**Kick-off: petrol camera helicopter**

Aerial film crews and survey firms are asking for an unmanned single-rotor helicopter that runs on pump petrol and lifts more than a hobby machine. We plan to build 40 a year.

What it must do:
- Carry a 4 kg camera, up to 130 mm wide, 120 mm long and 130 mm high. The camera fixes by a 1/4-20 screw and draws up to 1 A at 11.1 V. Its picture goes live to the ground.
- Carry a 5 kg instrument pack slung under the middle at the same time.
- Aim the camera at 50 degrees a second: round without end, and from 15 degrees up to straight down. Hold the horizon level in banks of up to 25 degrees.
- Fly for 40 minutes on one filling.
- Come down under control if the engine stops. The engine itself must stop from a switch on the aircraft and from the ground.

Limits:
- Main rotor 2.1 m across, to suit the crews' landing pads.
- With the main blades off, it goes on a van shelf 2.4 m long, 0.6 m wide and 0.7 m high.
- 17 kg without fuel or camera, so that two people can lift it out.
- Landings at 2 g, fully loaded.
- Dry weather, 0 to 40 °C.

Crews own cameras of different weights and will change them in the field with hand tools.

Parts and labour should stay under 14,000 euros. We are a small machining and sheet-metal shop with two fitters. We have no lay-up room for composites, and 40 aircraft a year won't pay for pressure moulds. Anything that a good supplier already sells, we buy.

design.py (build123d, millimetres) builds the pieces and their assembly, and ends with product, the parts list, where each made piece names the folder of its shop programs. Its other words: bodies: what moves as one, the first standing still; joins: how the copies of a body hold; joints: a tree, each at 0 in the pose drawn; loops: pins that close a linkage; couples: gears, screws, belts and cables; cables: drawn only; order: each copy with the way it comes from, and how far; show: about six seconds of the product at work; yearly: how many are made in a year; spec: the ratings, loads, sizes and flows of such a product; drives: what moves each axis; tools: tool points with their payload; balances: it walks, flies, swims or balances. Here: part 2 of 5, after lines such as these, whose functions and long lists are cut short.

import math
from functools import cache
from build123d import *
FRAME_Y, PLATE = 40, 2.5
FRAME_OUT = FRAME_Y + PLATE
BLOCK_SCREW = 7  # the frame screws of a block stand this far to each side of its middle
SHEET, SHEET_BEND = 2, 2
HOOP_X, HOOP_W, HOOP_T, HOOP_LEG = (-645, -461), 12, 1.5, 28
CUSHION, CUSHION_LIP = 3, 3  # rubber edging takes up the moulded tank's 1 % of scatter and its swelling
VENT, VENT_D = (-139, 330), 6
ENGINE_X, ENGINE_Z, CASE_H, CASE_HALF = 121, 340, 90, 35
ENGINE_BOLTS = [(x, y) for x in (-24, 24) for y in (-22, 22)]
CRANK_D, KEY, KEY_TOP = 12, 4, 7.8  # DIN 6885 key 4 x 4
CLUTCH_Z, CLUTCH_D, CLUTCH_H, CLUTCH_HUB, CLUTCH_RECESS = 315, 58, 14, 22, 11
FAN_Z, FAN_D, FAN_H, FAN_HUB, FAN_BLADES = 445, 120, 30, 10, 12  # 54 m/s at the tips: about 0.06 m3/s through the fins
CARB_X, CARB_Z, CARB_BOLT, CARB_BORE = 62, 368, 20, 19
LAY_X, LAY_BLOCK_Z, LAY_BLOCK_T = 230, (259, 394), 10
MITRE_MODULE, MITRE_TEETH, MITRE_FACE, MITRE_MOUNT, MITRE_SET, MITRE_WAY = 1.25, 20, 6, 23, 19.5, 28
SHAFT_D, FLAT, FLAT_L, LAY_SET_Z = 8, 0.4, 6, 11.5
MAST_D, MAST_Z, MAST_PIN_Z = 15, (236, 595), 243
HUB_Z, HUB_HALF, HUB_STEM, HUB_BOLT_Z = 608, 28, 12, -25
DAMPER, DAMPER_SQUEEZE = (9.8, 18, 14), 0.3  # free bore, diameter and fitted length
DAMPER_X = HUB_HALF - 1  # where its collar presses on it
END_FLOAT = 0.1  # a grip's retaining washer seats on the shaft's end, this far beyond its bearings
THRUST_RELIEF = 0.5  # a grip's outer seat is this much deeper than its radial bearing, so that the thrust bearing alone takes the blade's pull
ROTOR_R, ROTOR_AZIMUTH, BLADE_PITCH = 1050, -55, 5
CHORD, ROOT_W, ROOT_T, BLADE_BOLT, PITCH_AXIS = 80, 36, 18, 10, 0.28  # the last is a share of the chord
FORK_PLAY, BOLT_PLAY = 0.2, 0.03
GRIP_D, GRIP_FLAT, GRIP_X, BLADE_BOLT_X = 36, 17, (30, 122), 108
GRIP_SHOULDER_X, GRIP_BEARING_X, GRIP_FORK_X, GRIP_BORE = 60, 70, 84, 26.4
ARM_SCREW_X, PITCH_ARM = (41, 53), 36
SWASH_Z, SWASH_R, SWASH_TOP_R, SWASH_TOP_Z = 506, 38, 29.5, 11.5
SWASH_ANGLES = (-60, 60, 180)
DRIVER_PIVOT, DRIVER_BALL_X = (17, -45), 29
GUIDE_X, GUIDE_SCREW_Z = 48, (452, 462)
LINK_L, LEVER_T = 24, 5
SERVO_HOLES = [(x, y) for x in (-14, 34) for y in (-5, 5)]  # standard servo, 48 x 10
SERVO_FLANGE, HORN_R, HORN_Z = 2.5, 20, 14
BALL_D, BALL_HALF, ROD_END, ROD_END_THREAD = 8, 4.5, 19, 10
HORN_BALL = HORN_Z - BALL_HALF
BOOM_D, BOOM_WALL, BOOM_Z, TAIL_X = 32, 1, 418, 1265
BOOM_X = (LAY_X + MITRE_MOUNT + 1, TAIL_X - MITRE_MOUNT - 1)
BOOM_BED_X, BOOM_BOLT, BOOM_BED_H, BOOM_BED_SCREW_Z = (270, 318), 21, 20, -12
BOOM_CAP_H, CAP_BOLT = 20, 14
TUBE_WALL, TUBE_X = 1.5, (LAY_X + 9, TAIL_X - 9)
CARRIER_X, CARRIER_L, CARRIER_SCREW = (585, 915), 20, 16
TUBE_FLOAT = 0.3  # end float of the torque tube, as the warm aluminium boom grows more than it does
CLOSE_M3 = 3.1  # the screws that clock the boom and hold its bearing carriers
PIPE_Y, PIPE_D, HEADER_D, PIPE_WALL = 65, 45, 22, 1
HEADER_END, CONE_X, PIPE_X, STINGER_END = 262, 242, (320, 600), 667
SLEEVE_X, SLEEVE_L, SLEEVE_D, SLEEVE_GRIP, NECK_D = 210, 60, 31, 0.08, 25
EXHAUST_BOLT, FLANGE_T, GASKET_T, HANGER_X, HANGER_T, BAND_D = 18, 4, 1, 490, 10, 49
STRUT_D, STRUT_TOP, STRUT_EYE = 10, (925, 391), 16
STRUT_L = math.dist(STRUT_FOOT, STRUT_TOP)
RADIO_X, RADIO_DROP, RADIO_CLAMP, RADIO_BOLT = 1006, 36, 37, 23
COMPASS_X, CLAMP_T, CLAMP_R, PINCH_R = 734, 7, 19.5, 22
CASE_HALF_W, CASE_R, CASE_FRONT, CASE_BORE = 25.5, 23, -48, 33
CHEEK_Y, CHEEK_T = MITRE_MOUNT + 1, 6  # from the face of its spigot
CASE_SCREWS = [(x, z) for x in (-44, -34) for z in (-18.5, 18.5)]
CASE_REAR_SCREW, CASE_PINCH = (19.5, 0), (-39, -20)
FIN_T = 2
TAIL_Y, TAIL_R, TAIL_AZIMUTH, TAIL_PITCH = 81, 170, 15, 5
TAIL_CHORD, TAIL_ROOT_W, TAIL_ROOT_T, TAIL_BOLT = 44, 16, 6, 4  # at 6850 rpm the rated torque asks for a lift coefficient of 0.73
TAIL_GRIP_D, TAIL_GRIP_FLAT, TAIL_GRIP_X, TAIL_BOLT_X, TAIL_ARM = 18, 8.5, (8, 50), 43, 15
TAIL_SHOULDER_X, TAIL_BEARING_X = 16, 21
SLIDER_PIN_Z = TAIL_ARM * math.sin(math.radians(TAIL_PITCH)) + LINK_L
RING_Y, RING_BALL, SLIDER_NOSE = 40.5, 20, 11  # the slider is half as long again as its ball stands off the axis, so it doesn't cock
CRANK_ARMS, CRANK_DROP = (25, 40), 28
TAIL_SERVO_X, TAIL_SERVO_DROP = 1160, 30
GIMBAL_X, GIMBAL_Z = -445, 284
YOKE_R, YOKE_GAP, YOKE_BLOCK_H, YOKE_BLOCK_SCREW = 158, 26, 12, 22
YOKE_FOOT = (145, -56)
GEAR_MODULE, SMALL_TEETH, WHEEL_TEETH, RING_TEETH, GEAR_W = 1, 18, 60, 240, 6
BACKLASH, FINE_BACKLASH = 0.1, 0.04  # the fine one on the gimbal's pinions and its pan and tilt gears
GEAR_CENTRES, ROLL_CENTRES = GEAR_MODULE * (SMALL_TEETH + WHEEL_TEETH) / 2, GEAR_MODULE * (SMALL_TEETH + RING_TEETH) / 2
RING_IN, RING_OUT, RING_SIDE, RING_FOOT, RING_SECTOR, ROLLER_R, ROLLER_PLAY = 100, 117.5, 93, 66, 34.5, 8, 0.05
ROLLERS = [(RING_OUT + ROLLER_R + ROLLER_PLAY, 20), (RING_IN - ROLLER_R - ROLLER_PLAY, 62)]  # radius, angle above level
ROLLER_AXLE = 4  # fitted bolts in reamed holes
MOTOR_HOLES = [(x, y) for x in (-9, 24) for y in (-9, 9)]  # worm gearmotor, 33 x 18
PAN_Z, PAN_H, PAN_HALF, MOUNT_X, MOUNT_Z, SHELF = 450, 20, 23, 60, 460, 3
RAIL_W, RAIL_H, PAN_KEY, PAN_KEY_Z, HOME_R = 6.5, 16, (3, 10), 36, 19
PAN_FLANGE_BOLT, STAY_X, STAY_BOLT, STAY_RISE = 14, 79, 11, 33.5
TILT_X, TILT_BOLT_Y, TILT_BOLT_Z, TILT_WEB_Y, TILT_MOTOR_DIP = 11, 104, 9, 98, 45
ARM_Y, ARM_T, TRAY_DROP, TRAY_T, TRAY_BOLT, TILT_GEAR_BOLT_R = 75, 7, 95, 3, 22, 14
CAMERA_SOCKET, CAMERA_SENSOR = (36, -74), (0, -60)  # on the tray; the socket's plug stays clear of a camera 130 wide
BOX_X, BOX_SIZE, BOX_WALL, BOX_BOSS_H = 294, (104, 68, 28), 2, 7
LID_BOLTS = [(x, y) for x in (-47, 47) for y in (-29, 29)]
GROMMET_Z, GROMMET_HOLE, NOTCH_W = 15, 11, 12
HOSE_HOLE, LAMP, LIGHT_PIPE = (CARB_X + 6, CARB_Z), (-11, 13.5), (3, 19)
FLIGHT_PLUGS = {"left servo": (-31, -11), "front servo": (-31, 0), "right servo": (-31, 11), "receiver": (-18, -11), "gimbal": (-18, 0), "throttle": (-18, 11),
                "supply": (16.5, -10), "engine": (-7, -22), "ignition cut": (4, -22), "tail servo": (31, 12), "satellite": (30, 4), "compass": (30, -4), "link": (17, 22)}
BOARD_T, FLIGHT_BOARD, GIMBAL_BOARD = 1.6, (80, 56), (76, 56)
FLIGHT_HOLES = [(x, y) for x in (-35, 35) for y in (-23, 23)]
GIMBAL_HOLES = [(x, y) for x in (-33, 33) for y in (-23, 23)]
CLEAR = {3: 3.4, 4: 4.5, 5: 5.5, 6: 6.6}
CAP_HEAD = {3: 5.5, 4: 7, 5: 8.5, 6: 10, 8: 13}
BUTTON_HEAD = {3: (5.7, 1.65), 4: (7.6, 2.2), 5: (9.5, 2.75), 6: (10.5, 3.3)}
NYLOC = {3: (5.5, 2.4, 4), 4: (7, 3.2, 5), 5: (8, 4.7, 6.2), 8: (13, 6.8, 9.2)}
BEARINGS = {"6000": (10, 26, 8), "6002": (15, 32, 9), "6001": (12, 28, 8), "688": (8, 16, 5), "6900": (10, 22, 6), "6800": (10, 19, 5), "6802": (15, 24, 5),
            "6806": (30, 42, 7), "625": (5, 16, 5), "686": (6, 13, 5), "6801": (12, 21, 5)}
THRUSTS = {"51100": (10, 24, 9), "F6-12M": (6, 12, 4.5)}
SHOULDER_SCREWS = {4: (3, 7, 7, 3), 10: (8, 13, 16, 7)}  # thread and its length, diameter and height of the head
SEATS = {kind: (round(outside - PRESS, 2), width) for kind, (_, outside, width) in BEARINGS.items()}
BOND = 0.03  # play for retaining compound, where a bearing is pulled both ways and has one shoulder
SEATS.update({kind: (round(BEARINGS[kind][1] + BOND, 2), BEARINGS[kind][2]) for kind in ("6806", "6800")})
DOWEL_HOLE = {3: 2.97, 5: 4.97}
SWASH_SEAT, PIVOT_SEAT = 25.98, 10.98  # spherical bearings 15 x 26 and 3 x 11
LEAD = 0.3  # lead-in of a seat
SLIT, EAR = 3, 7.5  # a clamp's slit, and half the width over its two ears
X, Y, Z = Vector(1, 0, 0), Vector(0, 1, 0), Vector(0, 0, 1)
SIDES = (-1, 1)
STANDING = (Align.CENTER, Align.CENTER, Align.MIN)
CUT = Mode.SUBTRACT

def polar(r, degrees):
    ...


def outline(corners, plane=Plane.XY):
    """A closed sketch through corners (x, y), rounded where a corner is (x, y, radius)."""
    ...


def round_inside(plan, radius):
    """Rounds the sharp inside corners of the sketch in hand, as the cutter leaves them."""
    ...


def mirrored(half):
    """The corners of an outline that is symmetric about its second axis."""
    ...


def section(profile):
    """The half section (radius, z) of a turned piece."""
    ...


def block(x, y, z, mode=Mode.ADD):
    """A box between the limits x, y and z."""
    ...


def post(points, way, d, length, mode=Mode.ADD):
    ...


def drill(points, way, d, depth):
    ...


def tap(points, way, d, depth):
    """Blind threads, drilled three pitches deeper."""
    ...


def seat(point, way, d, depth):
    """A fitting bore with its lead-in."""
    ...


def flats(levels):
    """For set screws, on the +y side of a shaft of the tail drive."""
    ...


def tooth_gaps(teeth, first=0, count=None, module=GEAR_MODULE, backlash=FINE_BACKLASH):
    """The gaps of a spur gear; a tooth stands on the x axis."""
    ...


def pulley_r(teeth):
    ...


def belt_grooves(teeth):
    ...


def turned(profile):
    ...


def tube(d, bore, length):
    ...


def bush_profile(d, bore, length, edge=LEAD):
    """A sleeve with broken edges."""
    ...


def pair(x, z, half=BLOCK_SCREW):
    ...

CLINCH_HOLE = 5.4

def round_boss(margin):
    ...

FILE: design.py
# ---------------------------------------------------------------- main head

def make_rotor_hub():
    with BuildPart() as hub:
        post([(-HUB_HALF, 0, 0)], X, 2 * HUB_STEM, 2 * HUB_HALF)
        block((-HUB_STEM, HUB_STEM), (-HUB_STEM, HUB_STEM), (-52, 0))
        block((0, DRIVER_PIVOT[0] + 5), (-5, 3), (-52, DRIVER_PIVOT[1] + 7))
        seat((0, 0, -52), Z, MAST_D, MAST_Z[1] - HUB_Z + 52)
        drill([(-HUB_HALF, 0, 0)], X, 12, 2 * HUB_HALF)
        for s in SIDES:
            seat((s * HUB_HALF, 0, 0), -s * X, DAMPER[1], HUB_HALF - DAMPER_X + DAMPER[2])
        drill([(-HUB_STEM, 0, HUB_BOLT_Z)], X, 5.1, 2 * HUB_STEM)
        drill([(DRIVER_PIVOT[0], 3, DRIVER_PIVOT[1])], -Y, 3, 8)
    return hub.part


SPINDLE_HALF = GRIP_BEARING_X + BEARINGS["6000"][2] + END_FLOAT
SPINDLE = [(0, -SPINDLE_HALF), (4.5, -SPINDLE_HALF), (5, -SPINDLE_HALF + 0.5), (5, SPINDLE_HALF - 0.5), (4.5, SPINDLE_HALF), (0, SPINDLE_HALF)]
DAMPER_COLLAR = [(5.05, 0), (7.5, 0), (7.5, 2), (6.7, 2), (6.7, 3), (5.05, 3)]  # it bears on the damper alone, and leaves the spindle 3 degrees of teeter


def make_spindle():
    with BuildPart() as spindle:
        revolve(section(SPINDLE), Axis.Z)
        for s in SIDES:
            tap([(0, 0, s * SPINDLE_HALF)], -s * Z, 6, 16)
    return spindle.part


def make_damper_collar():
    return turned(DAMPER_COLLAR)


GRIP_SEAT, OUTER_SEAT, THRUST_SEAT = SEATS["6900"][0] / 2, SEATS["6000"][0] / 2, THRUSTS["51100"][1] / 2 + 0.05
GRIP = [(11.3, GRIP_X[0]), (16, GRIP_X[0]), (GRIP_D / 2, GRIP_X[0] + 2), (GRIP_D / 2, GRIP_X[1] - 1), (17, GRIP_X[1]), (13.5, GRIP_X[1]), (GRIP_BORE / 2, GRIP_X[1] - LEAD),
        (GRIP_BORE / 2, GRIP_BEARING_X + 9), (OUTER_SEAT, GRIP_BEARING_X + 8.5), (OUTER_SEAT, GRIP_BEARING_X - THRUST_RELIEF),
        (THRUST_SEAT, GRIP_BEARING_X - THRUST_RELIEF), (THRUST_SEAT, GRIP_SHOULDER_X), (8, GRIP_SHOULDER_X), (8, GRIP_X[0] + 6), (GRIP_SEAT, GRIP_X[0] + 6), (GRIP_SEAT, GRIP_X[0] + LEAD)]


def make_blade_grip():
    """Along x from the mast; the leading side is -y."""
    with BuildPart() as grip:
        revolve(outline([(x, r) for r, x in GRIP]), Axis.X)
        block((GRIP_FORK_X, GRIP_X[1]), (-GRIP_D, GRIP_D), (-(ROOT_T + FORK_PLAY) / 2, (ROOT_T + FORK_PLAY) / 2), CUT)
        for s in SIDES:
            block((BLADE_BOLT_X - 12, GRIP_X[1]), (-GRIP_D, GRIP_D), (s * GRIP_FLAT, s * GRIP_D), CUT)
        block((GRIP_X[0], ARM_SCREW_X[1] + 6), (-GRIP_FLAT, -GRIP_D), (-GRIP_D, GRIP_D), CUT)
        drill([(BLADE_BOLT_X, 0, GRIP_D)], -Z, BLADE_BOLT + BOLT_PLAY, 2 * GRIP_D)
        drill([(x, -GRIP_FLAT, 0) for x in ARM_SCREW_X], Y, 3, GRIP_FLAT - 5)
    return grip.part


def packing(bore, root_t, width, half_length, bolt):
    """Fills the bearing bore in one cheek of a fork, so that the blade's bolt draws up a solid stack; x = 0 is the bolt."""
    with BuildPart() as piece:
        with BuildSketch(Plane.YZ):
            Circle(bore / 2 - 0.02)
            with Locations((0, root_t / 2 + FORK_PLAY / 4)):
                Rectangle(width, bore, align=(Align.CENTER, Align.MIN), mode=Mode.INTERSECT)
        extrude(amount=half_length, both=True)
        drill([(0, 0, bore / 2)], -Z, bolt + BOLT_PLAY, bore / 2)
    return piece.part


def make_fork_packing():
    return packing(GRIP_BORE, ROOT_T, 17, GRIP_X[1] - BLADE_BOLT_X, BLADE_BOLT)


def make_pitch_arm():
    ball, back = -PITCH_ARM + BALL_HALF, -GRIP_FLAT - 6
    with BuildPart() as arm:
        extrude(outline([(ARM_SCREW_X[1] + 5, -GRIP_FLAT), (GRIP_X[0] - 2, -GRIP_FLAT, 6), (6, ball + 9, 6), (-4.5, ball + 9, 2), (-4.5, ball, 1), (7, ball, 4), (GRIP_X[0] + 3, back, 6), (ARM_SCREW_X[1] + 5, back, 1)]), 4, both=True)
        drill([(x, back, 0) for x in ARM_SCREW_X], Y, CLEAR[3], 6)
        drill([(0, ball, 0)], Y, 3, 9)
    return arm.part


SWASH_FLAT = SWASH_TOP_R - BALL_HALF


def make_swash_inner():
    """About the centre of its ball; two flats carry the pitch links' balls, the lug the driver's."""
    with BuildPart() as ring:
        post([(0, 0, -4.5)], Z, BEARINGS["6806"][0] - BOND, 8)
        post([(0, 0, 3.5)], Z, 33, 3.5)
        with BuildSketch(Plane.XY.offset(7)) as plan:
            Circle(18)
            add(outline(mirrored([(12, -13), (4, -SWASH_FLAT, 1)][::-1] + [(12, 13), (4, SWASH_FLAT, 1)])))
            add(outline([(10, BALL_HALF), (DRIVER_BALL_X + 4, BALL_HALF, 1), (DRIVER_BALL_X + 4, BALL_HALF + 7, 1), (10, BALL_HALF + 7)]))
            round_inside(plan, 3.5)
        extrude(amount=9)
        drill([(0, 0, 16)], -Z, 23, 20)
        seat((0, 0, -4.5), Z, SWASH_SEAT, 9)
        for s in SIDES:
            tap([(0, s * SWASH_FLAT, SWASH_TOP_Z)], -s * Y, 3, 8)
        drill([(DRIVER_BALL_X, BALL_HALF, SWASH_TOP_Z)], Y, 3, 7)
    return ring.part


SWASH_ARM = SWASH_R - BALL_HALF


def make_swash_outer():
    with BuildPart() as ring:
        with BuildSketch(Plane.XY.offset(-5)) as plan:
            Circle(24.5)
            for a in (0, *SWASH_ANGLES):
                add(outline([(22, -7), (SWASH_ARM, -3.5), (SWASH_ARM, 3.5), (22, 7)]), rotation=a)
            round_inside(plan, 5.5)
        extrude(amount=9)
        drill([(0, 0, 4)], -Z, 39, 9)
        seat((0, 0, 4), -Z, SEATS["6806"][0], 7.5)
        for a in SWASH_ANGLES:
            tap([(*polar(SWASH_ARM, a), 0)], Vector(polar(-1, a)), 3, 8)
        drill([(SWASH_ARM, 0, 0)], -X, DOWEL_HOLE[3], 9)
        drill([(SWASH_ARM, 0, 0)], -X, 2.8, 9.5)
    return ring.part


def make_swash_guide():
    """Drawn flat, with y up from the swashplate's level; the slot keeps the outer ring from turning."""
    low, high = GUIDE_SCREW_Z[0] - 5 - SWASH_Z, GUIDE_SCREW_Z[1] + 5 - SWASH_Z
    with BuildPart() as guide:
        with BuildSketch():
            add(outline(mirrored([(FRAME_Y, low), (FRAME_Y, high), (9, high - 6, 8), (6, 26, 4)])))
            with Locations((0, 0)):
                SlotOverall(42, 3.1, rotation=90, mode=CUT)
        extrude(amount=4, both=True)
        for s in SIDES:
            tap([(s * FRAME_Y, z - SWASH_Z, 0) for z in GUIDE_SCREW_Z], -s * X, 4, 9)
    return guide.part


def make_link():
    """The swash driver's arm, and the tail's two pitch links."""
    with BuildPart() as link:
        with BuildSketch():
            with Locations((LINK_L / 2, 0)):
                SlotCenterToCenter(LINK_L, 9)
        extrude(amount=LEVER_T)
        drill([(0, 0, 0), (LINK_L, 0, 0)], Z, 5, LEVER_T)
    return link.part


BUSH_L = LEVER_T + 1
PIVOT_BUSH = [(1.55, 0), (2.28, 0), (2.48, 0.2), (2.48, LEVER_T + 0.2), (4, LEVER_T + 0.2), (4, BUSH_L), (1.55, BUSH_L)]


def make_pivot_bush():
    return turned(PIVOT_BUSH)


def make_driver_knuckle():
    with BuildPart() as knuckle:
        extrude(outline([(-4.5, -4, 3), (16, -4), (16, 4), (-4.5, 4, 3)]), 3, both=True)
        drill([(0, 0, 3)], -Z, 3, 6)
        tap([(16, 0, 0)], -X, 3, 9)
    return knuckle.part


def make_servo_nut_bar():
    with BuildPart() as bar:
        with BuildSketch():
            RectangleRounded(7, 18, 1.5)
        extrude(amount=4)
        drill([(0, y, 0) for _, y in SERVO_HOLES[:2]], Z, 3, 4)
    return bar.part


POST_L = FRAME_Y - HORN_BALL


def make_servo_post():
    with BuildPart() as piece:
        block((-3.5, 3.5), (-9, 9), (0, POST_L))
        for z, way in ((0, Z), (POST_L, -Z)):
            tap([(0, y, z) for _, y in SERVO_HOLES[:2]], way, 3, 9)
    return piece.part


# ---------------------------------------------------------------- boom and tail

CARRIERS = [(CARRIER_X[0], 1), (CARRIER_X[1], -1), (BOOM_X[0], 1), (BOOM_X[1], -1)]  # each one's bearing face, and the way its skirt points
CARRIER_SCREW_X = [x + way * CARRIER_SCREW for x, way in CARRIERS]


def make_boom():
    with BuildPart() as boom:
        add(tube(BOOM_D, BOOM_D - 2 * BOOM_WALL, BOOM_X[1] - BOOM_X[0]))
        drill([(0, -BOOM_D / 2, x - BOOM_X[0]) for x in CARRIER_SCREW_X], Y, CLOSE_M3, 2 * BOOM_WALL)
    return boom.part


TUBE_FLATS = [x - TUBE_X[0] for x in (LAY_X + MITRE_SET, TAIL_X - MITRE_SET)]


def make_torque_tube():
    with BuildPart() as shaft:
        add(tube(SHAFT_D, SHAFT_D - 2 * TUBE_WALL, TUBE_X[1] - TUBE_X[0]))
        flats(TUBE_FLATS)
    return shaft.part


CARRIER_SEAT = SEATS["688"][1] + TUBE_FLOAT / 2
CARRIER_BORE = BEARINGS["688"][1] + BOND  # its bearing is bonded in, as nothing on the torque tube holds the middle two
# Its outside is turned 0.1 under the bore of each batch of drawn tube
CARRIER = [(8.3, 0), (14.95, 0), (14.95, CARRIER_L - 1), (14, CARRIER_L), (10.5, CARRIER_L), (10.5, 7), (6.5, 7), (6.5, CARRIER_SEAT), (CARRIER_BORE / 2, CARRIER_SEAT), (CARRIER_BORE / 2, LEAD)]


def make_bearing_carrier():
    with BuildPart() as carrier:
        revolve(section(CARRIER), Axis.Z)
        drill([(-15, 0, CARRIER_SCREW)], X, 3, 6)
    return carrier.part


def make_boom_bed():
    """Drawn flat about the boom's axis, with y up."""
    with BuildPart() as bed:
        extrude(outline(mirrored([(FRAME_Y, -BOOM_BED_H), (FRAME_Y, -6), (30, -6, 5.5), (27, -0.5)])), 12, both=True)
        drill([(0, 0, 12)], -Z, BOOM_D, 24)
        drill([(s * BOOM_BOLT, -BOOM_BED_H, 0) for s in SIDES], Y, CLEAR[4], BOOM_BED_H)
        drill([(0, -BOOM_BED_H, 0)], Y, CLOSE_M3, BOOM_BED_H)
        for s in SIDES:
            tap([(s * FRAME_Y, BOOM_BED_SCREW_Z, k * BLOCK_SCREW) for k in SIDES], -s * X, 4, 9)
    return bed.part


def make_boom_cap():
    with BuildPart() as cap:
        extrude(outline(mirrored([(26, 0.5), (26, BOOM_CAP_H, 1)])), 5, both=True)
        drill([(0, 0, 5)], -Z, BOOM_D, 10)
        tap([(s * BOOM_BOLT, 0.5, 0) for s in SIDES], Y, 4, 11)
        tap([(s * CAP_BOLT, BOOM_CAP_H, 0) for s in SIDES], -Y, 3, 7)
    return cap.part


def pinch(point, way):
    """An M3 screw across a slit at point: clear in the first ear, threaded in the second."""
    drill([Vector(point) - way * EAR], way, CLEAR[3], EAR)
    drill([point], way, 3, EAR)


def clamp_ring(foot, ears):
    """A slit ring for the boom with a foot; ears: the angle at which it is slit."""
    with BuildSketch() as plan:
        Circle(CLAMP_R)
        add(outline(foot))
        with Locations(polar(PINCH_R - 2, ears)):
            RectangleRounded(11, 2 * EAR, 1.5, rotation=ears)
            round_inside(plan, 1.5)
            Rectangle(14, SLIT, rotation=ears, mode=CUT)
        Circle(BOOM_D / 2, mode=CUT)
    return plan.sketch


def make_strut_clamp():
    drop = STRUT_TOP[1] - BOOM_Z
    with BuildPart() as clamp:
        extrude(clamp_ring(mirrored([(FRAME_OUT, drop - 4.5), (FRAME_OUT, drop + 4.5), (13, drop + 4.5, 4), (13, -10)]), 90), 4.5, both=True)
        pinch((0, PINCH_R, 0), X)
        for s in SIDES:
            tap([(s * FRAME_OUT, drop, 0)], -s * X, 4, 9)
    return clamp.part


def make_radio_clamp():
    with BuildPart() as clamp:
        extrude(clamp_ring(mirrored([(27, -RADIO_DROP), (27, -RADIO_DROP + 4), (5, -RADIO_DROP + 4, 5), (5, -15)]), 90), CLAMP_T / 2, both=True)
        pinch((0, PINCH_R, 0), X)
        drill([(s * RADIO_BOLT, -RADIO_DROP, 0) for s in SIDES], Y, CLEAR[3], 4)
    return clamp.part


def make_servo_clamp():
    with BuildPart() as clamp:
        extrude(clamp_ring([(0, -15), (-9, -15), (-9, -TAIL_SERVO_DROP - 9, 2), (0, -TAIL_SERVO_DROP - 9)], 0), CLAMP_T / 2, both=True)
        pinch((PINCH_R, 0, 0), -Y)
        drill([(0, y - TAIL_SERVO_DROP, 0) for _, y in SERVO_HOLES[:2]], -X, 3, 9)
    return clamp.part


def make_strut():
    return tube(STRUT_D, STRUT_D - 2, STRUT_L - 2 * STRUT_EYE)


STRUT_END = [(0, -6), (4, -6), (5, -5), (5, STRUT_EYE), (3.95, STRUT_EYE), (3.95, STRUT_EYE + 17.5), (3.5, STRUT_EYE + 18), (0, STRUT_EYE + 18)]


def make_strut_end():
    with BuildPart() as end:
        revolve(section(STRUT_END), Axis.Z)
        for s in SIDES:
            block((s * 2.5, s * 6), (-6, 6), (-6, STRUT_EYE - 4), CUT)
        drill([(2.5, 0, 0)], -X, CLEAR[4], 5)
    return end.part


def case_plan(ear=()):
    """The tail case seen from the side, about the tail shaft."""
    return outline([(CASE_FRONT, -CASE_R, 1), *ear, (CASE_R, -CASE_R, CASE_R - 0.5), (CASE_R, CASE_R, CASE_R - 0.5), (CASE_FRONT, CASE_R, 1)], Plane.XZ)


def make_tail_case():
    """The boom stops on a shoulder and the cheeks' spigots sit in one bore, which sets the mesh. Once clamped, the slit is filled with neutral silicone to keep the grease in."""
    half = CASE_HALF_W
    with BuildPart() as case:
        extrude(case_plan(), half, both=True)
        drill([(0, -half, 0)], Y, CASE_BORE, 2 * half)
        drill([(CASE_FRONT, 0, 0)], X, MITRE_WAY, -CASE_FRONT)
        seat((CASE_FRONT, 0, 0), X, BOOM_D, BOOM_X[1] - TAIL_X - CASE_FRONT)
        block((CASE_FRONT, -10), (-half, -10), (-SLIT / 2, SLIT / 2), CUT)
        for s in SIDES:
            tap([(x, s * half, z) for x, z in [*CASE_SCREWS, CASE_REAR_SCREW]], -s * Y, 3, 9)
        drill([(*CASE_PINCH, CASE_R)], -Z, CLEAR[3], CASE_R)
        tap([(*CASE_PINCH, -SLIT / 2)], -Z, 3, 9)
        drill([(CARRIER_SCREW_X[3] - TAIL_X, 0, -CASE_R)], Z, CLOSE_M3, CASE_R)
    return case.part


CHEEK_SPIGOT = CASE_HALF_W - CHEEK_Y


def cheek(ear=()):
    """The face of its spigot lies on y = 0."""
    with BuildPart() as piece:
        extrude(case_plan(ear).moved(Location((0, CHEEK_SPIGOT, 0))), CHEEK_T - CHEEK_SPIGOT, dir=Y)
        post([(0, 0, 0)], Y, CASE_BORE - BOND, CHEEK_SPIGOT)
        drill([(0, 0, 0)], Y, 13, CHEEK_T)
        seat((0, 0, 0), Y, *SEATS["688"])
        drill([(x, 0, z) for x, z in [*CASE_SCREWS, CASE_REAR_SCREW]], Y, CLEAR[3], CHEEK_T)
    return piece.part


def make_fin_cheek():
    return cheek()


CRANK_TOP = -CRANK_DROP + LEVER_T / 2 + 0.1
CRANK_LUG = (-CRANK_ARMS[0], RING_Y - CHEEK_Y)


def make_rotor_cheek():
    with BuildPart() as piece:
        add(cheek([(CRANK_LUG[0] + x, z) for x, z in ((-18, -CASE_R), (-4, CRANK_TOP), (4, CRANK_TOP), (18, -CASE_R))]))
        block((CRANK_LUG[0] - 4, CRANK_LUG[0] + 4), (CHEEK_SPIGOT, CRANK_LUG[1] + 4), (CRANK_TOP, CRANK_TOP + 8))
        drill([(*CRANK_LUG, CRANK_TOP)], Z, 3, 8)
        relief = LEVER_T / 2 + 0.5 - RING_BALL  # for the bellcrank's socket
        extrude(outline([(-15, -CRANK_DROP), (-10, relief, 5.5), (CASE_R, relief), (CASE_R, -CRANK_DROP)], Plane.XZ), CHEEK_T, dir=Y, mode=CUT)
    return piece.part


def make_fin():
    """Drawn flat about the tail shaft, with y up."""
    with BuildPart() as fin:
        with BuildSketch():
            add(outline([(-116, -12, 25), (-16, -231, 3), (42, -231, 1.5), (30, -220, 6), (-10, -32, 20), (-12, 22, 20), (10, 78, 10), (24, 91, 1.5), (-32, 87, 6), (-88, 24, 20)]))
            add(outline([(-70, 27, 2), (-22, 27, 4), (-8, 66, 4), (-30, 70, 6)]), mode=CUT)
            with Locations(*CASE_SCREWS):
                Circle(CLEAR[3] / 2, mode=CUT)
        extrude(amount=FIN_T)
    return fin.part


TAIL_SHAFT_Y = (-CHEEK_Y - 5, TAIL_Y + 8)
TAIL_SHAFT = [(0, TAIL_SHAFT_Y[0]), (3.5, TAIL_SHAFT_Y[0]), (4, TAIL_SHAFT_Y[0] + 0.5), (4, -CHEEK_Y), (5.2, -CHEEK_Y), (5.2, 2 - CHEEK_Y), (4, 2 - CHEEK_Y),
              (4, TAIL_SHAFT_Y[1] - 0.5), (3.5, TAIL_SHAFT_Y[1]), (0, TAIL_SHAFT_Y[1])]
TAIL_JOURNAL = TAIL_BEARING_X + BEARINGS["686"][2] + END_FLOAT
TAIL_HUB_HALF = [(8, 6.5), (7.5, 7), (4, 7), (4, TAIL_GRIP_X[0]), (3, TAIL_GRIP_X[0]), (3, TAIL_JOURNAL - 0.3), (2.7, TAIL_JOURNAL), (0, TAIL_JOURNAL)]
TAIL_HUB = [(r, -x) for r, x in reversed(TAIL_HUB_HALF)] + TAIL_HUB_HALF


TAIL_FLATS = (MITRE_SET, TAIL_Y)


def make_tail_shaft():
    with BuildPart() as shaft:
        revolve(section(TAIL_SHAFT), Axis.Z)
        flats(TAIL_FLATS)
    return shaft.part


def make_tail_hub():
    with BuildPart() as hub:
        revolve(outline([(x, r) for r, x in TAIL_HUB]), Axis.X)
        drill([(0, 0, 8)], -Z, SHAFT_D, 16)
        drill([(0, 8, 0)], -Y, 4, 8)
        for s in SIDES:
            tap([(s * TAIL_JOURNAL, 0, 0)], -s * X, 3, 8.5)
    return hub.part


def make_tail_grip():
    start, end = TAIL_GRIP_X
    with BuildPart() as grip:
        post([(start, 0, 0)], X, TAIL_GRIP_D, end - start)
        with BuildSketch(Plane.YZ.offset(start)) as plan:
            Circle(TAIL_GRIP_D / 2)
            SlotArc(Edge.make_line((0, 0), (-TAIL_ARM, 0)), 8)
            round_inside(plan, 5.5)
        extrude(amount=6)
        drill([(start, 0, 0)], X, 9, end - start)
        seat((start, 0, 0), X, *SEATS["686"])
        drill([(end, 0, 0)], -X, THRUSTS["F6-12M"][1], end - TAIL_SHOULDER_X)
        seat((end, 0, 0), -X, SEATS["686"][0], end - TAIL_BEARING_X + THRUST_RELIEF)
        block((31, end), (-10, 10), (-(TAIL_ROOT_T + FORK_PLAY) / 2, (TAIL_ROOT_T + FORK_PLAY) / 2), CUT)
        for s in SIDES:
            block((TAIL_BOLT_X - 6, end), (-10, 10), (s * TAIL_GRIP_FLAT, s * 10), CUT)
        drill([(TAIL_BOLT_X, 0, 10)], -Z, TAIL_BOLT + BOLT_PLAY, 20)
        drill([(start, -TAIL_ARM, 0)], X, 3, 6)
    return grip.part


def make_tail_packing():
    return packing(SEATS["686"][0], TAIL_ROOT_T, 10, TAIL_GRIP_X[1] - TAIL_BOLT_X, TAIL_BOLT)


SLIDER_SEAT = TAIL_Y - RING_Y - 3 - SLIDER_PIN_Z
SLIDER_ARM = TAIL_ARM * math.cos(math.radians(TAIL_PITCH))


def make_tail_slider():
    """z = 0 is the level of its link pins."""
    x = TAIL_GRIP_X[0]
    with BuildPart() as slider:
        with BuildSketch() as plan:
            Circle(7.5)
            for a in (0, 180):
                add(outline([(2, -6.5), (x, -6.5, 2), (x, -TAIL_ARM - 4), (x + 6, -TAIL_ARM - 4, 1), (x + 6, -3, 4), (4, 5)]), rotation=a)
            round_inside(plan, 2)
        extrude(amount=4, both=True)
        post([(0, 0, -SLIDER_NOSE)], Z, 12.6, SLIDER_NOSE + SLIDER_SEAT)
        post([(0, 0, 0)], Z, BEARINGS["6800"][0] - BOND, SLIDER_SEAT + 6)
        drill([(0, 0, -SLIDER_NOSE)], Z, SHAFT_D + 0.03, SLIDER_NOSE + SLIDER_SEAT + 6)
        for s in SIDES:
            drill([(s * x, -s * SLIDER_ARM, 0)], s * X, 3, 6)
    return slider.part


def make_pitch_ring():
    """The bearing goes in at z = -3.5; the lug points to -y."""
    lug = RING_BALL - BALL_HALF
    with BuildPart() as ring:
        with BuildSketch() as plan:
            Circle(12.5)
            add(outline(mirrored([(3, -lug), (8, -8)])))
            round_inside(plan, 5.5)
        extrude(amount=3.5, both=True)
        drill([(0, 0, -3.5)], Z, 16.5, 7)
        seat((0, 0, -3.5), Z, SEATS["6800"][0], 5.5)
        drill([(0, -lug, 0)], Y, 3, 8)
    return ring.part


def make_bellcrank():
    """About its pivot. The servo's arm passes under the tail case; the other steps up to the socket for the pitch ring's ball."""
    ring_arm, servo_arm = CRANK_ARMS
    knee, rise = 12, CRANK_DROP - RING_BALL
    with BuildPart() as crank:
        with BuildSketch() as plan:
            with Locations((knee / 2, 0)):
                SlotCenterToCenter(knee, 10)
            with Locations((0, -servo_arm / 2)):
                SlotCenterToCenter(servo_arm, 8, rotation=90)
            round_inside(plan, 5.5)
        extrude(amount=LEVER_T / 2, both=True)
        post([(knee, 0, 0)], Z, 10, rise)
        with BuildSketch(Plane.XY.offset(rise)) as plan:
            with Locations(((knee + ring_arm) / 2, 0)):
                SlotCenterToCenter(ring_arm - knee, 10)
            with Locations((ring_arm, 0)):
                Circle(8)
            round_inside(plan, 5.5)
        extrude(amount=LEVER_T / 2, both=True)
        for centre, d in (((0, 0, 0), 5), ((ring_arm, 0, rise), PIVOT_SEAT), ((0, -servo_arm, 0), 3)):
            drill([Vector(centre) + Z * LEVER_T / 2], -Z, d, LEVER_T)
    return crank.part


# ---------------------------------------------------------------- gimbal

def make_pan_housing():
    """Two rails spread its rubber mounts fore and aft."""
    end, inner = MOUNT_X + 7, PAN_HALF - RAIL_W
    with BuildPart() as housing:
        with BuildSketch():
            RectangleRounded(2 * PAN_HALF - 2, 2 * PAN_HALF, 2)
        extrude(amount=PAN_H)
        with BuildSketch(Plane.XY.offset(PAN_H)):
            add(outline([(-end, -PAN_HALF, 1), (end, -PAN_HALF), (end, -inner), (PAN_HALF, -inner, 5.5), (PAN_HALF, inner, 5.5), (end, inner), (end, PAN_HALF),
                         (-end, PAN_HALF, 1), (-end, inner), (-PAN_HALF, inner, 5.5), (-PAN_HALF, -inner, 5.5), (-end, -inner)]))
        extrude(amount=-RAIL_H)
        with BuildSketch(Plane.XY.offset(PAN_H)):
            add(outline([(20, -PAN_HALF), (end, -PAN_HALF), (STAY_X + 5, -inner, 4), (STAY_X + 5, inner, 4), (end, PAN_HALF), (20, PAN_HALF)]))
        extrude(amount=-SHELF)
        drill([(0, 0, 0)], Z, 21, PAN_H)
        for z, way in ((0, Z), (PAN_H, -Z)):
            seat((0, 0, z), way, *SEATS["6802"])
        drill([(GEAR_CENTRES, 0, PAN_H)], -Z, 9, SHELF)
        drill([(STAY_X, s * STAY_BOLT, PAN_H) for s in SIDES], -Z, 3, SHELF)
        drill([(GEAR_CENTRES + x, y, PAN_H) for x, y in MOTOR_HOLES], -Z, CLEAR[3], SHELF)
        for s in SIDES:
            drill([(k * MOUNT_X, s * PAN_HALF, MOUNT_Z - PAN_Z) for k in SIDES], -s * Y, 4, RAIL_W)
    return housing.part


PAN_FOOT = GIMBAL_Z + YOKE_R
PAN_SEAT, PAN_L, PAN_BORE, SLIP_RING = PAN_Z - PAN_FOOT, 52, 8, (12.4, 26)
PAN_THREAD = (15, 1, 9)  # diameter, pitch and length, for the lock nut on which the gimbal hangs
PAN_SHAFT = [(PAN_BORE / 2, 0), (19.5, 0), (20, 0.5), (20, 5), (8.9, 5), (8.9, PAN_SEAT), (7.5, PAN_SEAT), (7.5, PAN_L - 0.7), (6.8, PAN_L), (PAN_BORE / 2, PAN_L)]
PAN_KEY_FLOOR, PAN_KEY_TOP = 5.7, 9  # DIN 6885 key 3 x 3


def make_pan_shaft():
    with BuildPart() as shaft:
        revolve(section(PAN_SHAFT), Axis.Z)
        drill([(0, s * PAN_FLANGE_BOLT, 0) for s in SIDES], Z, 4, 5)
        with BuildSketch(Plane.YZ.offset(PAN_KEY_FLOOR)):
            with Locations((0, PAN_KEY_Z)):
                SlotOverall(PAN_KEY[1], PAN_KEY[0], rotation=90)
        extrude(amount=PAN_KEY[0], mode=CUT)
    return shaft.part


STAY_RISER, STAY_TIP = STAY_X - 10, 10


def make_slip_ring_stay():
    """Keeps the slip ring's body from turning; z = 0 lies on the pan housing."""
    t, x = HOOP_T, STAY_RISER
    with BuildPart() as stay:
        extrude(outline([(STAY_X + 5, 0), (x, 0, 2 * t), (x, STAY_RISE, t), (-STAY_TIP, STAY_RISE), (-STAY_TIP, STAY_RISE + t), (x + t, STAY_RISE + t, 2 * t), (x + t, t, t), (STAY_X + 5, t)], Plane.XZ), 15, both=True)
        extrude(outline([(STAY_X + 5, -15), (STAY_X + 5, 15), (x - 10, 15), (-STAY_TIP, STAY_TIP), (-STAY_TIP, -STAY_TIP), (x - 10, -15)]), 40, both=True, mode=Mode.INTERSECT)
        drill([(0, 0, STAY_RISE)], Z, SLIP_RING[0] + 0.1, t)
        drill([(STAY_X, s * STAY_BOLT, 0) for s in SIDES], Z, CLEAR[3], t)
    return stay.part


WHEEL_R, PINION_R = (GEAR_MODULE * (n / 2 + 1) for n in (WHEEL_TEETH, SMALL_TEETH))

PAN_TEETH_Z, PAN_GEAR_L, GEAR_SET_Z, HOME_MAGNET = 3, 16, 9, (4, 3)
PAN_GEAR = [(7.8, 0), (8.9, 0), (8.9, 1), (12, 1), (12, PAN_TEETH_Z), (WHEEL_R, PAN_TEETH_Z), (WHEEL_R, PAN_TEETH_Z + GEAR_W), (12, PAN_TEETH_Z + GEAR_W), (12, PAN_GEAR_L),
            (7.5, PAN_GEAR_L), (7.5, 0.3)]
PINION = [(3.3, 0), (PINION_R, 0), (PINION_R, GEAR_W), (7, GEAR_W), (7, 12), (3.3, 12), (3, 11.7), (3, 0.3)]
TILT_GEAR = bush_profile(2 * WHEEL_R, 13, GEAR_W + 1)
TILT_GEAR_BOLTS = [polar(TILT_GEAR_BOLT_R, a) for a in (30, 150, 270)]


def make_pan_gear():
    with BuildPart() as gear:
        revolve(section(PAN_GEAR), Axis.Z)
        extrude(tooth_gaps(WHEEL_TEETH), PAN_GEAR_L, mode=CUT)
        block((0, PAN_KEY_TOP), (-PAN_KEY[0] / 2, PAN_KEY[0] / 2), (0, PAN_GEAR_L), CUT)
        drill([(0, -HOME_R, PAN_TEETH_Z)], Z, HOME_MAGNET[0] + 0.1, GEAR_W)
    return gear.part


def make_gimbal_pinion():
    with BuildPart() as gear:
        revolve(section(PINION), Axis.Z)
        extrude(tooth_gaps(SMALL_TEETH), GEAR_W, mode=CUT)
        drill([(0, 7, GEAR_SET_Z)], -Y, 3, 7)
    return gear.part


def make_tilt_gear():
    with BuildPart() as gear:
        revolve(section(TILT_GEAR), Axis.Z)
        extrude(tooth_gaps(WHEEL_TEETH), GEAR_W + 1, mode=CUT)
        drill([(x, y, 0) for x, y in TILT_GEAR_BOLTS], Z, CLEAR[3], GEAR_W + 1)
    return gear.part


ROLLER_SPOTS = [(s * y, z) for y, z in (polar(*r) for r in ROLLERS) for s in SIDES]
YOKE_FEET = [(s * YOKE_FOOT[0], YOKE_FOOT[1]) for s in SIDES]
YOKE_BLOCK_SPOTS = pair(0, YOKE_R - YOKE_BLOCK_H / 2 - 1, YOKE_BLOCK_SCREW)


def make_yoke_plate():
    """Drawn flat about the roll axis, with y up."""
    with BuildPart() as plate:
        with BuildSketch():
            add(outline(mirrored([(0, 108, 45), (30, 94, 20), (36, 73, 5), (52, 74, 6), (*polar(119, 47), 8), (*polar(119, 30), 40), (*polar(119, 12), 10), (133, -5, 20), (133, -70, 10), (157, -70, 10), (157, 60, 90),
                                  (108, 132, 70), (36, YOKE_R, 40)])))
            with Locations(*[(s * y, z) for s in SIDES for y, z in ((145, -32), (145, -8))]):
                SlotOverall(18, 11, rotation=90, mode=CUT)
            for d, r, a in ((18, 140, 9), (20, 142, 30), (20, 141, 42), (16, 138, 55)):
                with Locations(polar(r, a), polar(r, 180 - a)):
                    Circle(d / 2, mode=CUT)
            for d, spots in ((ROLLER_AXLE + BOLT_PLAY, ROLLER_SPOTS), (CLEAR[4], [*YOKE_FEET, *YOKE_BLOCK_SPOTS]), (9, [(0, ROLL_CENTRES)]), (CLEAR[3], [(x, ROLL_CENTRES + y) for x, y in MOTOR_HOLES])):
                with Locations(*spots):
                    Circle(d / 2, mode=CUT)
        extrude(amount=PLATE)
    return plate.part


def make_yoke_block():
    """z = 0 is its top, under the pan shaft."""
    with BuildPart() as piece:
        block((-YOKE_GAP / 2, YOKE_GAP / 2), (-28, 28), (-YOKE_BLOCK_H, 0))
        drill([(0, 0, 0)], -Z, 12, YOKE_BLOCK_H)
        drill([(0, s * PAN_FLANGE_BOLT, 0) for s in SIDES], -Z, CLEAR[4], YOKE_BLOCK_H)
        drill([(0, s * PAN_FLANGE_BOLT, -YOKE_BLOCK_H) for s in SIDES], Z, 8, 5)
        for s in SIDES:
            tap([(s * YOKE_GAP / 2, y, z - YOKE_R) for y, z in YOKE_BLOCK_SPOTS], -s * X, 4, 9)
    return piece.part


TILT_BOLTS = [(s * TILT_BOLT_Y, k * TILT_BOLT_Z) for s in SIDES for k in SIDES]


def roll_ring_blank():
    """Drawn flat about the roll axis, with y up; open below, so that the camera can look down."""
    with BuildPart() as ring:
        with BuildSketch():
            Circle(RING_OUT)
            with BuildSketch(mode=Mode.ADD):
                Circle(GEAR_MODULE * (RING_TEETH / 2 + 1))
                Polygon((0, 0), polar(200, 90 - RING_SECTOR), polar(200, 90 + RING_SECTOR), align=None, mode=Mode.INTERSECT)
            with Locations((0, -RING_FOOT)):
                Rectangle(2 * RING_OUT, RING_OUT, align=(Align.CENTER, Align.MAX), mode=CUT)
            with BuildSketch(mode=CUT):
                Circle(RING_IN)
                Rectangle(2 * RING_SIDE, 2 * RING_IN, mode=Mode.INTERSECT)
                Rectangle(2 * RING_SIDE, RING_OUT + 1, align=(Align.CENTER, Align.MAX))
        extrude(amount=GEAR_W / 2, both=True)
        drill([(x, y, GEAR_W / 2) for x, y in TILT_BOLTS], -Z, CLEAR[3], GEAR_W)
    return ring.part


def make_roll_ring():
    count = round(2 * RING_SECTOR * RING_TEETH / 360)
    with BuildPart() as ring:
        add(roll_ring_blank())
        extrude(tooth_gaps(RING_TEETH, RING_TEETH // 4 - count // 2, count, backlash=BACKLASH), GEAR_W, both=True, mode=CUT)
    return ring.part


def tilt_block():
    """In the gimbal's own axes, on the ring's aft face."""
    with BuildPart() as piece:
        block((GEAR_W / 2, TILT_X + 8), (RING_SIDE, 111), (-14, 14))
        tap([(TILT_X, RING_SIDE, 0)], Y, 5, 10)
        tap([(GEAR_W / 2, y, z) for y, z in TILT_BOLTS[2:]], X, 3, 8)
    return piece.part


def make_tilt_block():
    return tilt_block()


TILT_MOTOR = Plane((TILT_X + GEAR_CENTRES, TILT_WEB_Y + SHELF, 0), x_dir=X.rotate(Axis.Y, TILT_MOTOR_DIP), z_dir=-Y)


def make_tilt_motor_mount():
    with BuildPart() as mount:
        add(tilt_block())
        with BuildSketch(Plane.XZ.offset(-RING_SIDE)) as plan:
            with Locations((TILT_X, 0)):
                Rectangle(GEAR_CENTRES, 28, align=(Align.MIN, Align.CENTER))
            with Locations(Pos(TILT_X + GEAR_CENTRES, 0) * Rot(0, 0, -TILT_MOTOR_DIP) * Pos(7.5, 0)):
                RectangleRounded(45, 30, 5)
            round_inside(plan, 5.5)
        extrude(amount=RING_SIDE - TILT_WEB_Y - SHELF)
        tap([(TILT_X, RING_SIDE, 0)], Y, 5, 10)
        drill([TILT_MOTOR.origin], -Y, 9, SHELF)
        drill([TILT_MOTOR.from_local_coords(p) for p in MOTOR_HOLES], -Y, CLEAR[3], SHELF)
        drill([TILT_MOTOR.from_local_coords((0, 0, SHELF))], -Y, 16, 10)
        drill([TILT_MOTOR.from_local_coords((*p, SHELF)) for p in MOTOR_HOLES], -Y, 6.5, 10)
    return mount.part


def make_cradle_arm():
    """Drawn flat about the tilt axis, with y up; z = 0 is its inner face."""
    with BuildPart() as arm:
        with BuildSketch():
            add(outline(mirrored([(TRAY_BOLT + 5, -TRAY_DROP), (TRAY_BOLT + 5, -TRAY_DROP + 13, 3), (9, -TRAY_DROP + 24, 12), (9, -30, 20), (19, -10, 20), (19, 19, 17)])))
        extrude(amount=ARM_T)
        drill([(0, 0, 0)], Z, 13, ARM_T)
        seat((0, 0, 0), Z, *SEATS["625"])
        drill([(x, y, 0) for x, y in TILT_GEAR_BOLTS], Z, 3, ARM_T)
        tap([(s * TRAY_BOLT, -TRAY_DROP, ARM_T / 2) for s in SIDES], Y, 3, 8)
    return arm.part


TRAY_BOLTS = [(a * TRAY_BOLT, b * (ARM_Y + ARM_T / 2)) for a in SIDES for b in SIDES]


def make_camera_tray():
    """A camera 130 wide, 120 long and 130 high looks straight down."""
    with BuildPart() as tray:
        with BuildSketch():
            RectangleRounded(90, 2 * (ARM_Y + ARM_T + 2), 8)
            with GridLocations(0, 22, 1, 5):
                SlotOverall(62, 6.6, mode=CUT)  # for the camera's 1/4-20 screw
            with Locations(*TRAY_BOLTS):
                Circle(CLEAR[3] / 2, mode=CUT)
            with Locations(CAMERA_SOCKET):
                Circle(4.1, mode=CUT)
        extrude(amount=TRAY_T)
    return tray.part


# ---------------------------------------------------------------- electrics

BOX_BOLTS = [(x - BOX_X, s * CAP_BOLT) for x in BOOM_BED_X for s in SIDES]
GROMMETS = [((-BOX_SIZE[0] / 2, 0, GROMMET_Z), X), ((BOX_SIZE[0] / 2, 0, GROMMET_Z), -X), ((FLIGHT_PLUGS["supply"][0], -BOX_SIZE[1] / 2, GROMMET_Z), Y)]


def notch(margin=0):
    """In the flight box's wall, about the leads' axis."""
    half, top = NOTCH_W / 2 + margin, BOX_SIZE[2] - GROMMET_Z
    return outline(mirrored([(half, -half), (half, top)]))


def make_flight_box():
    length, width, height = BOX_SIZE
    with BuildPart() as box:
        with BuildSketch():
            RectangleRounded(length, width, 5)
        extrude(amount=height)
        x, y = length / 2 - BOX_WALL, width / 2 - BOX_WALL
        corner = [(x, y - 7, 3.2), (x - 7, y - 7, 3.5), (x - 7, y, 3.2)]
        extrude(outline(mirrored([(a, -b, r) for a, b, r in reversed(corner)] + corner), Plane.XY.offset(BOX_BOSS_H)), height, dir=Z, mode=CUT)
        corner = [(x, y - 14, 3.2), (x - 20, y - 14, 4), (x - 20, y, 3.2)]
        extrude(outline(mirrored([(a, -b, r) for a, b, r in reversed(corner)] + corner), Plane.XY.offset(BOX_WALL)), height, dir=Z, mode=CUT)
        drill([(x, y, 0) for x, y in FLIGHT_HOLES], Z, 3, BOX_BOSS_H)
        drill([(x, y, 0) for x, y in BOX_BOLTS], Z, CLEAR[3], BOX_WALL)
        tap([(x, y, height) for x, y in LID_BOLTS], -Z, 3, 8)
        for point, way in GROMMETS:  # open to the lid, so that leads go in with their plugs on
            with BuildSketch(Plane(point, x_dir=Z.cross(way), z_dir=way)):
                add(notch())
            extrude(amount=BOX_WALL, mode=CUT)
    return box.part


def flat_panel(size, radius, holes, d, thickness):
    with BuildPart() as panel:
        with BuildSketch():
            RectangleRounded(*size[:2], radius)
            with Locations(*holes):
                Circle(d / 2, mode=CUT)
        extrude(amount=thickness)
    return panel.part


def make_box_lid():
    with BuildPart() as lid:
        add(flat_panel(BOX_SIZE, 5, LID_BOLTS, CLEAR[3], SHEET))
        drill([(*LAMP, 0)], Z, LIGHT_PIPE[0] + 0.2, SHEET)
    return lid.part


def make_flight_board():
    return flat_panel(FLIGHT_BOARD, 3, FLIGHT_HOLES, 3.2, BOARD_T)


def make_gimbal_board():
    return flat_panel(GIMBAL_BOARD, 3, GIMBAL_HOLES, 3.2, BOARD_T)


# ---------------------------------------------------------------- bought parts

def key_socket(top, across, depth):
    with BuildSketch(Plane.XY.offset(top - depth)) as socket:
        RegularPolygon(across / 2, 6, major_radius=False)
    return socket.sketch


def shank(d, length):
    edge = 0.12 * d
    return [(0, -length), (d / 2 - edge, -length), (d / 2, edge - length), (d / 2, 0)]


@cache
def make_cap_screw(d, length):
    r = CAP_HEAD[d] / 2
    with BuildPart() as screw:
        revolve(section([*shank(d, length), (r, 0), (r, 0.9 * d), (0.9 * r, d), (0, d)]), Axis.Z)
        extrude(key_socket(d, {3: 2.5, 8: 6}.get(d, d - 1), 0.55 * d), d, mode=CUT)
    return screw.part


@cache
def make_button_screw(d, length):
    across, high = BUTTON_HEAD[d]
    with BuildPart() as screw:
        revolve(section([*shank(d, length), (across / 2, 0), (across / 2, 0.15 * high), (0.42 * across, 0.55 * high), (0.22 * across, high), (0, high)]), Axis.Z)
        extrude(key_socket(high, 0.62 * d, 0.6 * high), high, mode=CUT)
    return screw.part


@cache
def make_set_screw(d, length):
    with BuildPart() as screw:
        revolve(section([*shank(d, length), (0, 0)]), Axis.Z)
        extrude(key_socket(0, d / 2, d / 2), d, mode=CUT)
    return screw.part


def make_shoulder_screw(d, length):
    thread_d, thread_l, across, high = SHOULDER_SCREWS[d]
    with BuildPart() as screw:
        revolve(section([*shank(thread_d, length + thread_l)[:-1], (thread_d / 2, -length), (d / 2, -length), (d / 2, 0), (across / 2, 0), (across / 2, 0.9 * high), (0.45 * across, high), (0, high)]), Axis.Z)
        extrude(key_socket(high, d / 2, 0.55 * high), high, mode=CUT)
    return screw.part


def make_threaded_rod(length):
    return turned([*shank(3, length), (0, 0)])


def make_lock_nut(d):
    across, hexagon, high = NYLOC[d]
    with BuildPart() as nut:
        extrude(key_socket(0, across, 0), hexagon)
        Cylinder(0.46 * across, high, align=STANDING)
        Hole(d / 2)
    return nut.part


def make_dowel(d, length):
    return turned(bush_profile(d, 0, length, d / 10))


def make_ring(bore, d, length):
    """A washer, shim or spacer sleeve."""
    return tube(d, bore, length)


def make_circlip_12():
    """DIN 471: open between its two eyes."""
    with BuildPart() as clip:
        with BuildSketch():
            Circle(7.6)
            with Locations(*[(7.1, s * 2.3) for s in SIDES]):
                Circle(1.7)
                Circle(0.75, mode=CUT)
            Circle(5.75, mode=CUT)
            with Locations((7, 0)):
                Rectangle(6, 1.4, mode=CUT)
        extrude(amount=1)
    return clip.part


def make_clinch_nut():
    return turned([(2, -0.9), (CLINCH_HOLE / 2, -0.9), (CLINCH_HOLE / 2, 0), (3.95, 0), (3.95, 2), (2, 2)])


def make_pan_nut():
    with BuildPart() as nut:
        add(tube(24, PAN_THREAD[0], 6))
        with PolarLocations(12, 4):
            Box(3, 4, 12, mode=CUT)
    return nut.part


def make_tank_cushion():
    """Edging round a cradle's window; z = 0 is the cradle's underside."""
    with BuildPart() as edging:
        extrude(round_boss(CUSHION + CUSHION_LIP).moved(Location((0, 0, -CUSHION))), SHEET + 2 * CUSHION, dir=Z)
        extrude(round_boss(2 * CUSHION + CUSHION_LIP), SHEET, dir=Z, mode=CUT)
        extrude(round_boss(CUSHION), SHEET, dir=Z)
        extrude(round_boss(0), SHEET + CUSHION, both=True, mode=CUT)
    return edging.part


def make_vent_filter():
    return turned([(0, -8), (VENT_D / 2, -8), (VENT_D / 2, 0), (4.5, 0), (4.5, 6), (2, 6), (2, 14), (0, 14)])


def make_exhaust_sleeve():
    step_z, (front, rear) = CONE_X - SLEEVE_X - 1, ((d - SLEEVE_GRIP) / 2 for d in (HEADER_D, NECK_D))
    return turned([(front, 0), (SLEEVE_D / 2, 0), (SLEEVE_D / 2, SLEEVE_L), (rear, SLEEVE_L), (rear, step_z), (front, step_z)])


def make_bearing_ring(kind, outer):
    bore, outside, width = BEARINGS[kind]
    part = bore + 0.32 * (outside - bore)
    return turned(bush_profile(outside, part + 0.4, width) if outer else [(bore / 2 + LEAD, 0), (part / 2, 0), (part / 2, width), (bore / 2 + LEAD, width), (bore / 2, width - LEAD), (bore / 2, LEAD)])


def make_thrust_ring(kind, housing):
    """The housing washer, or the shaft washer with the balls' cage."""
    bore, outside, width = THRUSTS[kind]
    low, high = (0, 0.3 * width) if housing else (0.3 * width + 0.03, width)
    inner, outer = ((bore + 0.2) / 2, outside / 2) if housing else (bore / 2, (outside - 0.2) / 2)
    return turned([(inner, low), (outer, low), (outer, high), (inner, high)])


def ball(d, width, bore):
    with BuildPart() as piece:
        Sphere(d / 2)
        Cylinder(d, width, mode=Mode.INTERSECT)
        Hole(bore / 2)
    return piece.part


# NACA 0015, upper surface, in per cent of the chord: symmetric, so that lift doesn't twist the blade
AEROFOIL = [(0, 0), (1.25, 2.4), (5, 4.4), (15, 6.65), (30, 7.45), (50, 6.6), (70, 4.6), (100, 1)]


def blade_section(x, nose, back):
    """Across a blade at x, with its nose toward -y; nose and back are the points of the upper surface's two curves."""
    tail, below, rounded = back[-1], lambda points: [(y, -z) for y, z in reversed(points)], nose[0][0] != nose[-1][0]
    with BuildSketch(Plane.YZ.offset(x)) as cut:
        with BuildLine():
            Spline(*back)
            Spline(*below(nose[1:]), *nose, tangents=[(-0.92, 0.38), (0.92, 0.38)] if rounded else None)
            Spline(*below(back))
            Line(tail, *below([tail]))
        make_face()
    return cut.sketch


def blade(chord, root, stations, bolt_x, bolt):
    """A moulded carbon blade. root: its width and thickness; stations: where the root ends, where the full chord begins, and the tip."""
    w, h, points = root[0] / 2, root[1] / 2, [((u / 100 - PITCH_AXIS) * chord, v / 100 * chord) for u, v in AEROFOIL]
    square = blade_section(stations[0], [(-w, 0), (-w, h / 2), (-w, h)], [(-w, h), (0, h), (w, h)])
    full = blade_section(stations[1], points[:3], points[2:])
    with BuildPart() as piece:
        loft([square, full], ruled=True)
        extrude(full, stations[2] - stations[1], dir=X)
        block((bolt_x, stations[0]), (-w, w), (-h, h))
        post([(bolt_x, 0, -h)], Z, 2 * w, 2 * h)
        drill([(bolt_x, 0, -h)], Z, bolt + BOLT_PLAY, 2 * h)
    return piece.part


def make_main_blade():
    return blade(CHORD, (ROOT_W, ROOT_T), (150, 250, ROTOR_R), BLADE_BOLT_X, BLADE_BOLT)


def make_tail_blade():
    return blade(TAIL_CHORD, (TAIL_ROOT_W, TAIL_ROOT_T), (54, 78, TAIL_R), TAIL_BOLT_X, TAIL_BOLT)


def make_swash_ball():
    return ball(22, 12, MAST_D + 0.06)  # E10


def make_swash_race():
    with BuildPart() as race:
        Cylinder(13, 9)
        Sphere(11.04, mode=CUT)
    return race.part


def make_link_ball():
    with BuildPart() as piece:
        Sphere(BALL_D / 2)
        Cylinder(2.3, 2 * BALL_HALF)
        Hole(1.55)
    return piece.part


def make_pivot_race():
    with BuildPart() as race:
        Cylinder(5.5, 4)
        Sphere(BALL_D / 2 + 0.04, mode=CUT)
    return race.part


def make_rod_end():
    with BuildPart() as end:
        Cylinder(5.7, 4)
        block((0, 9), (-2.2, 2.2), (-2, 2))
        post([(8, 0, 0)], X, 5.5, ROD_END - 8)
        Sphere(BALL_D / 2 + 0.04, mode=CUT)
        drill([(ROD_END, 0, 0)], -X, 3, ROD_END_THREAD)
    return end.part


def make_servo():
    """Standard size; z = 0 is the underside of its flange, the output stands on the z axis."""
    with BuildPart() as servo:
        with BuildSketch(Plane.XY.offset(-27)):
            with Locations((10, 0)):
                RectangleRounded(40, 20, 1.5)
        extrude(amount=27)
        block((-17.5, 37.5), (-9, 9), (0, SERVO_FLANGE))
        extrude(outline([(-10, -9.5, 7), (30, -9.5, 2), (30, 9.5, 2), (-10, 9.5, 7)]), 10, dir=Z)
        post([(0, 0, 10)], Z, 13, 1.5)
        drill([(x, y, 0) for x, y in SERVO_HOLES], Z, CLEAR[3], SERVO_FLANGE)
        drill([(0, 0, 11.5)], -Z, 6.06, 8)
    return servo.part


def lever_arm():
    with BuildPart() as arm:
        extrude(outline([(0, -5), (HORN_R, -3.5), (HORN_R, 3.5), (0, 5)], Plane.XY.offset(HORN_Z)), 3, dir=Z)
        post([(0, 0, HORN_Z)], Z, 10, 3)
        post([(HORN_R, 0, HORN_Z)], Z, 7, 3)
        drill([(HORN_R, 0, HORN_Z)], Z, 3, 3)
    return arm.part


def make_servo_horn():
    with BuildPart() as horn:
        add(lever_arm())
        post([(0, 0, 11.6)], Z, 9, 3)
        post([(0, 0, 3.6)], Z, 6, 9)
    return horn.part


def make_throttle_lever():
    with BuildPart() as lever:
        add(lever_arm())
        post([(0, 0, HORN_Z)], Z, 9, 10.9)
        post([(0, 0, HORN_Z)], Z, 5, 22)
    return lever.part


CARB_FLANGE = ENGINE_X - CASE_HALF - CARB_X


def make_carburettor():
    """With its spacer, diaphragm pump and filter; the throttle spindle lies along y."""
    with BuildPart() as carb:
        block((-13, 13), (-15, 15), (-14, 14))
        post([(0, 0, 0)], X, 26, CARB_FLANGE)
        extrude(outline(mirrored([(9, -CARB_BOLT - 6, 5), (15, 0, 10), (9, CARB_BOLT + 6, 5)]), Plane.YZ.offset(CARB_FLANGE)), 5, dir=-X)
        post([(-13, 0, 0)], -X, 22, 6)
        post([(-19, 0, 0)], -X, 32, 20)
        post([(0, -15, 0)], -Y, 24, 3)
        post([(6, -18, 0)], -Y, 4, 7)
        drill([(CARB_FLANGE, 0, 0)], -X, CARB_BORE, 10)
        drill([(CARB_FLANGE, 0, s * CARB_BOLT) for s in SIDES], -X, CLEAR[5], 5)
        drill([(0, 15, 0)], -Y, 5.06, 11.1)
    return carb.part


def make_engine():
    """Flat twin with an upright crank; z = 0 is the crankcase's lower face."""
    mid = CASE_H / 2
    with BuildPart() as engine:
        with BuildSketch():
            RectangleRounded(2 * CASE_HALF, 2 * CASE_HALF, 6)
        extrude(amount=CASE_H)
        for s in SIDES:
            post([(0, 0, mid)], s * Y, 48, 106)
            with BuildSketch(*[Plane((0, s * y, mid), z_dir=s * Y) for y in range(47, 104, 7)]):
                RectangleRounded(66, 66, 12)
            extrude(amount=2)
            post([(0, s * 106, mid)], s * Y, 14, 8)
            post([(0, s * 114, mid)], s * Y, 19, 16)
            post([(0, s * 121, mid)], -Z, 12, 24)
            block((15, CASE_HALF), (s * (PIPE_Y - 15), s * (PIPE_Y + 15)), (mid - 25, mid + 25))
            drill([(CASE_HALF, s * PIPE_Y, mid)], -X, 20, 12)
            drill([(CASE_HALF, s * PIPE_Y, mid + k * EXHAUST_BOLT) for k in SIDES], -X, 5, 12)
        drill([(0, 0, 0)], Z, 20.06, CASE_H)
        for z, way in ((0, Z), (CASE_H, -Z)):
            drill([(x, y, z) for x, y in ENGINE_BOLTS], way, 5, 13)
        drill([(-CASE_HALF, 0, CARB_Z - ENGINE_Z)], X, CARB_BORE, 10)
        drill([(-CASE_HALF, 0, CARB_Z - ENGINE_Z + s * CARB_BOLT) for s in SIDES], X, 5, 12)
    return engine.part


CRANK_COLLARS = (CLUTCH_Z + CLUTCH_HUB - ENGINE_Z, FAN_Z - ENGINE_Z)
CRANK_ENDS = (CLUTCH_Z + CLUTCH_RECESS + 0.2 - ENGINE_Z, FAN_Z + FAN_HUB - 0.2 - ENGINE_Z)


def make_crankshaft():
    with BuildPart() as crank:
        post([(0, 0, CRANK_COLLARS[0])], Z, 20, CRANK_COLLARS[1] - CRANK_COLLARS[0])
        for end, collar, way in zip(CRANK_ENDS, CRANK_COLLARS, (Z, -Z)):
            post([(0, 0, end)], way, CRANK_D - 0.02, abs(collar - end))
            block((0, KEY_TOP - 0.3), (-KEY / 2, KEY / 2), (end, collar))
            drill([(0, 0, end)], way, 6, 14)
    return crank.part


def make_key(width, length):
    with BuildPart() as key:
        with BuildSketch(Plane.YZ):
            SlotOverall(length, width, rotation=90)
        extrude(amount=width)
    return key.part


def flanged_pulley(teeth, belt_w):
    r, half = pulley_r(teeth), belt_w / 2 + 1
    with BuildPart() as pulley:
        Cylinder(r, 2 * half)
        extrude(belt_grooves(teeth), half, both=True, mode=CUT)
        for s in SIDES:
            post([(0, 0, s * half)], s * Z, 2 * r + 6, 1)
    return pulley.part
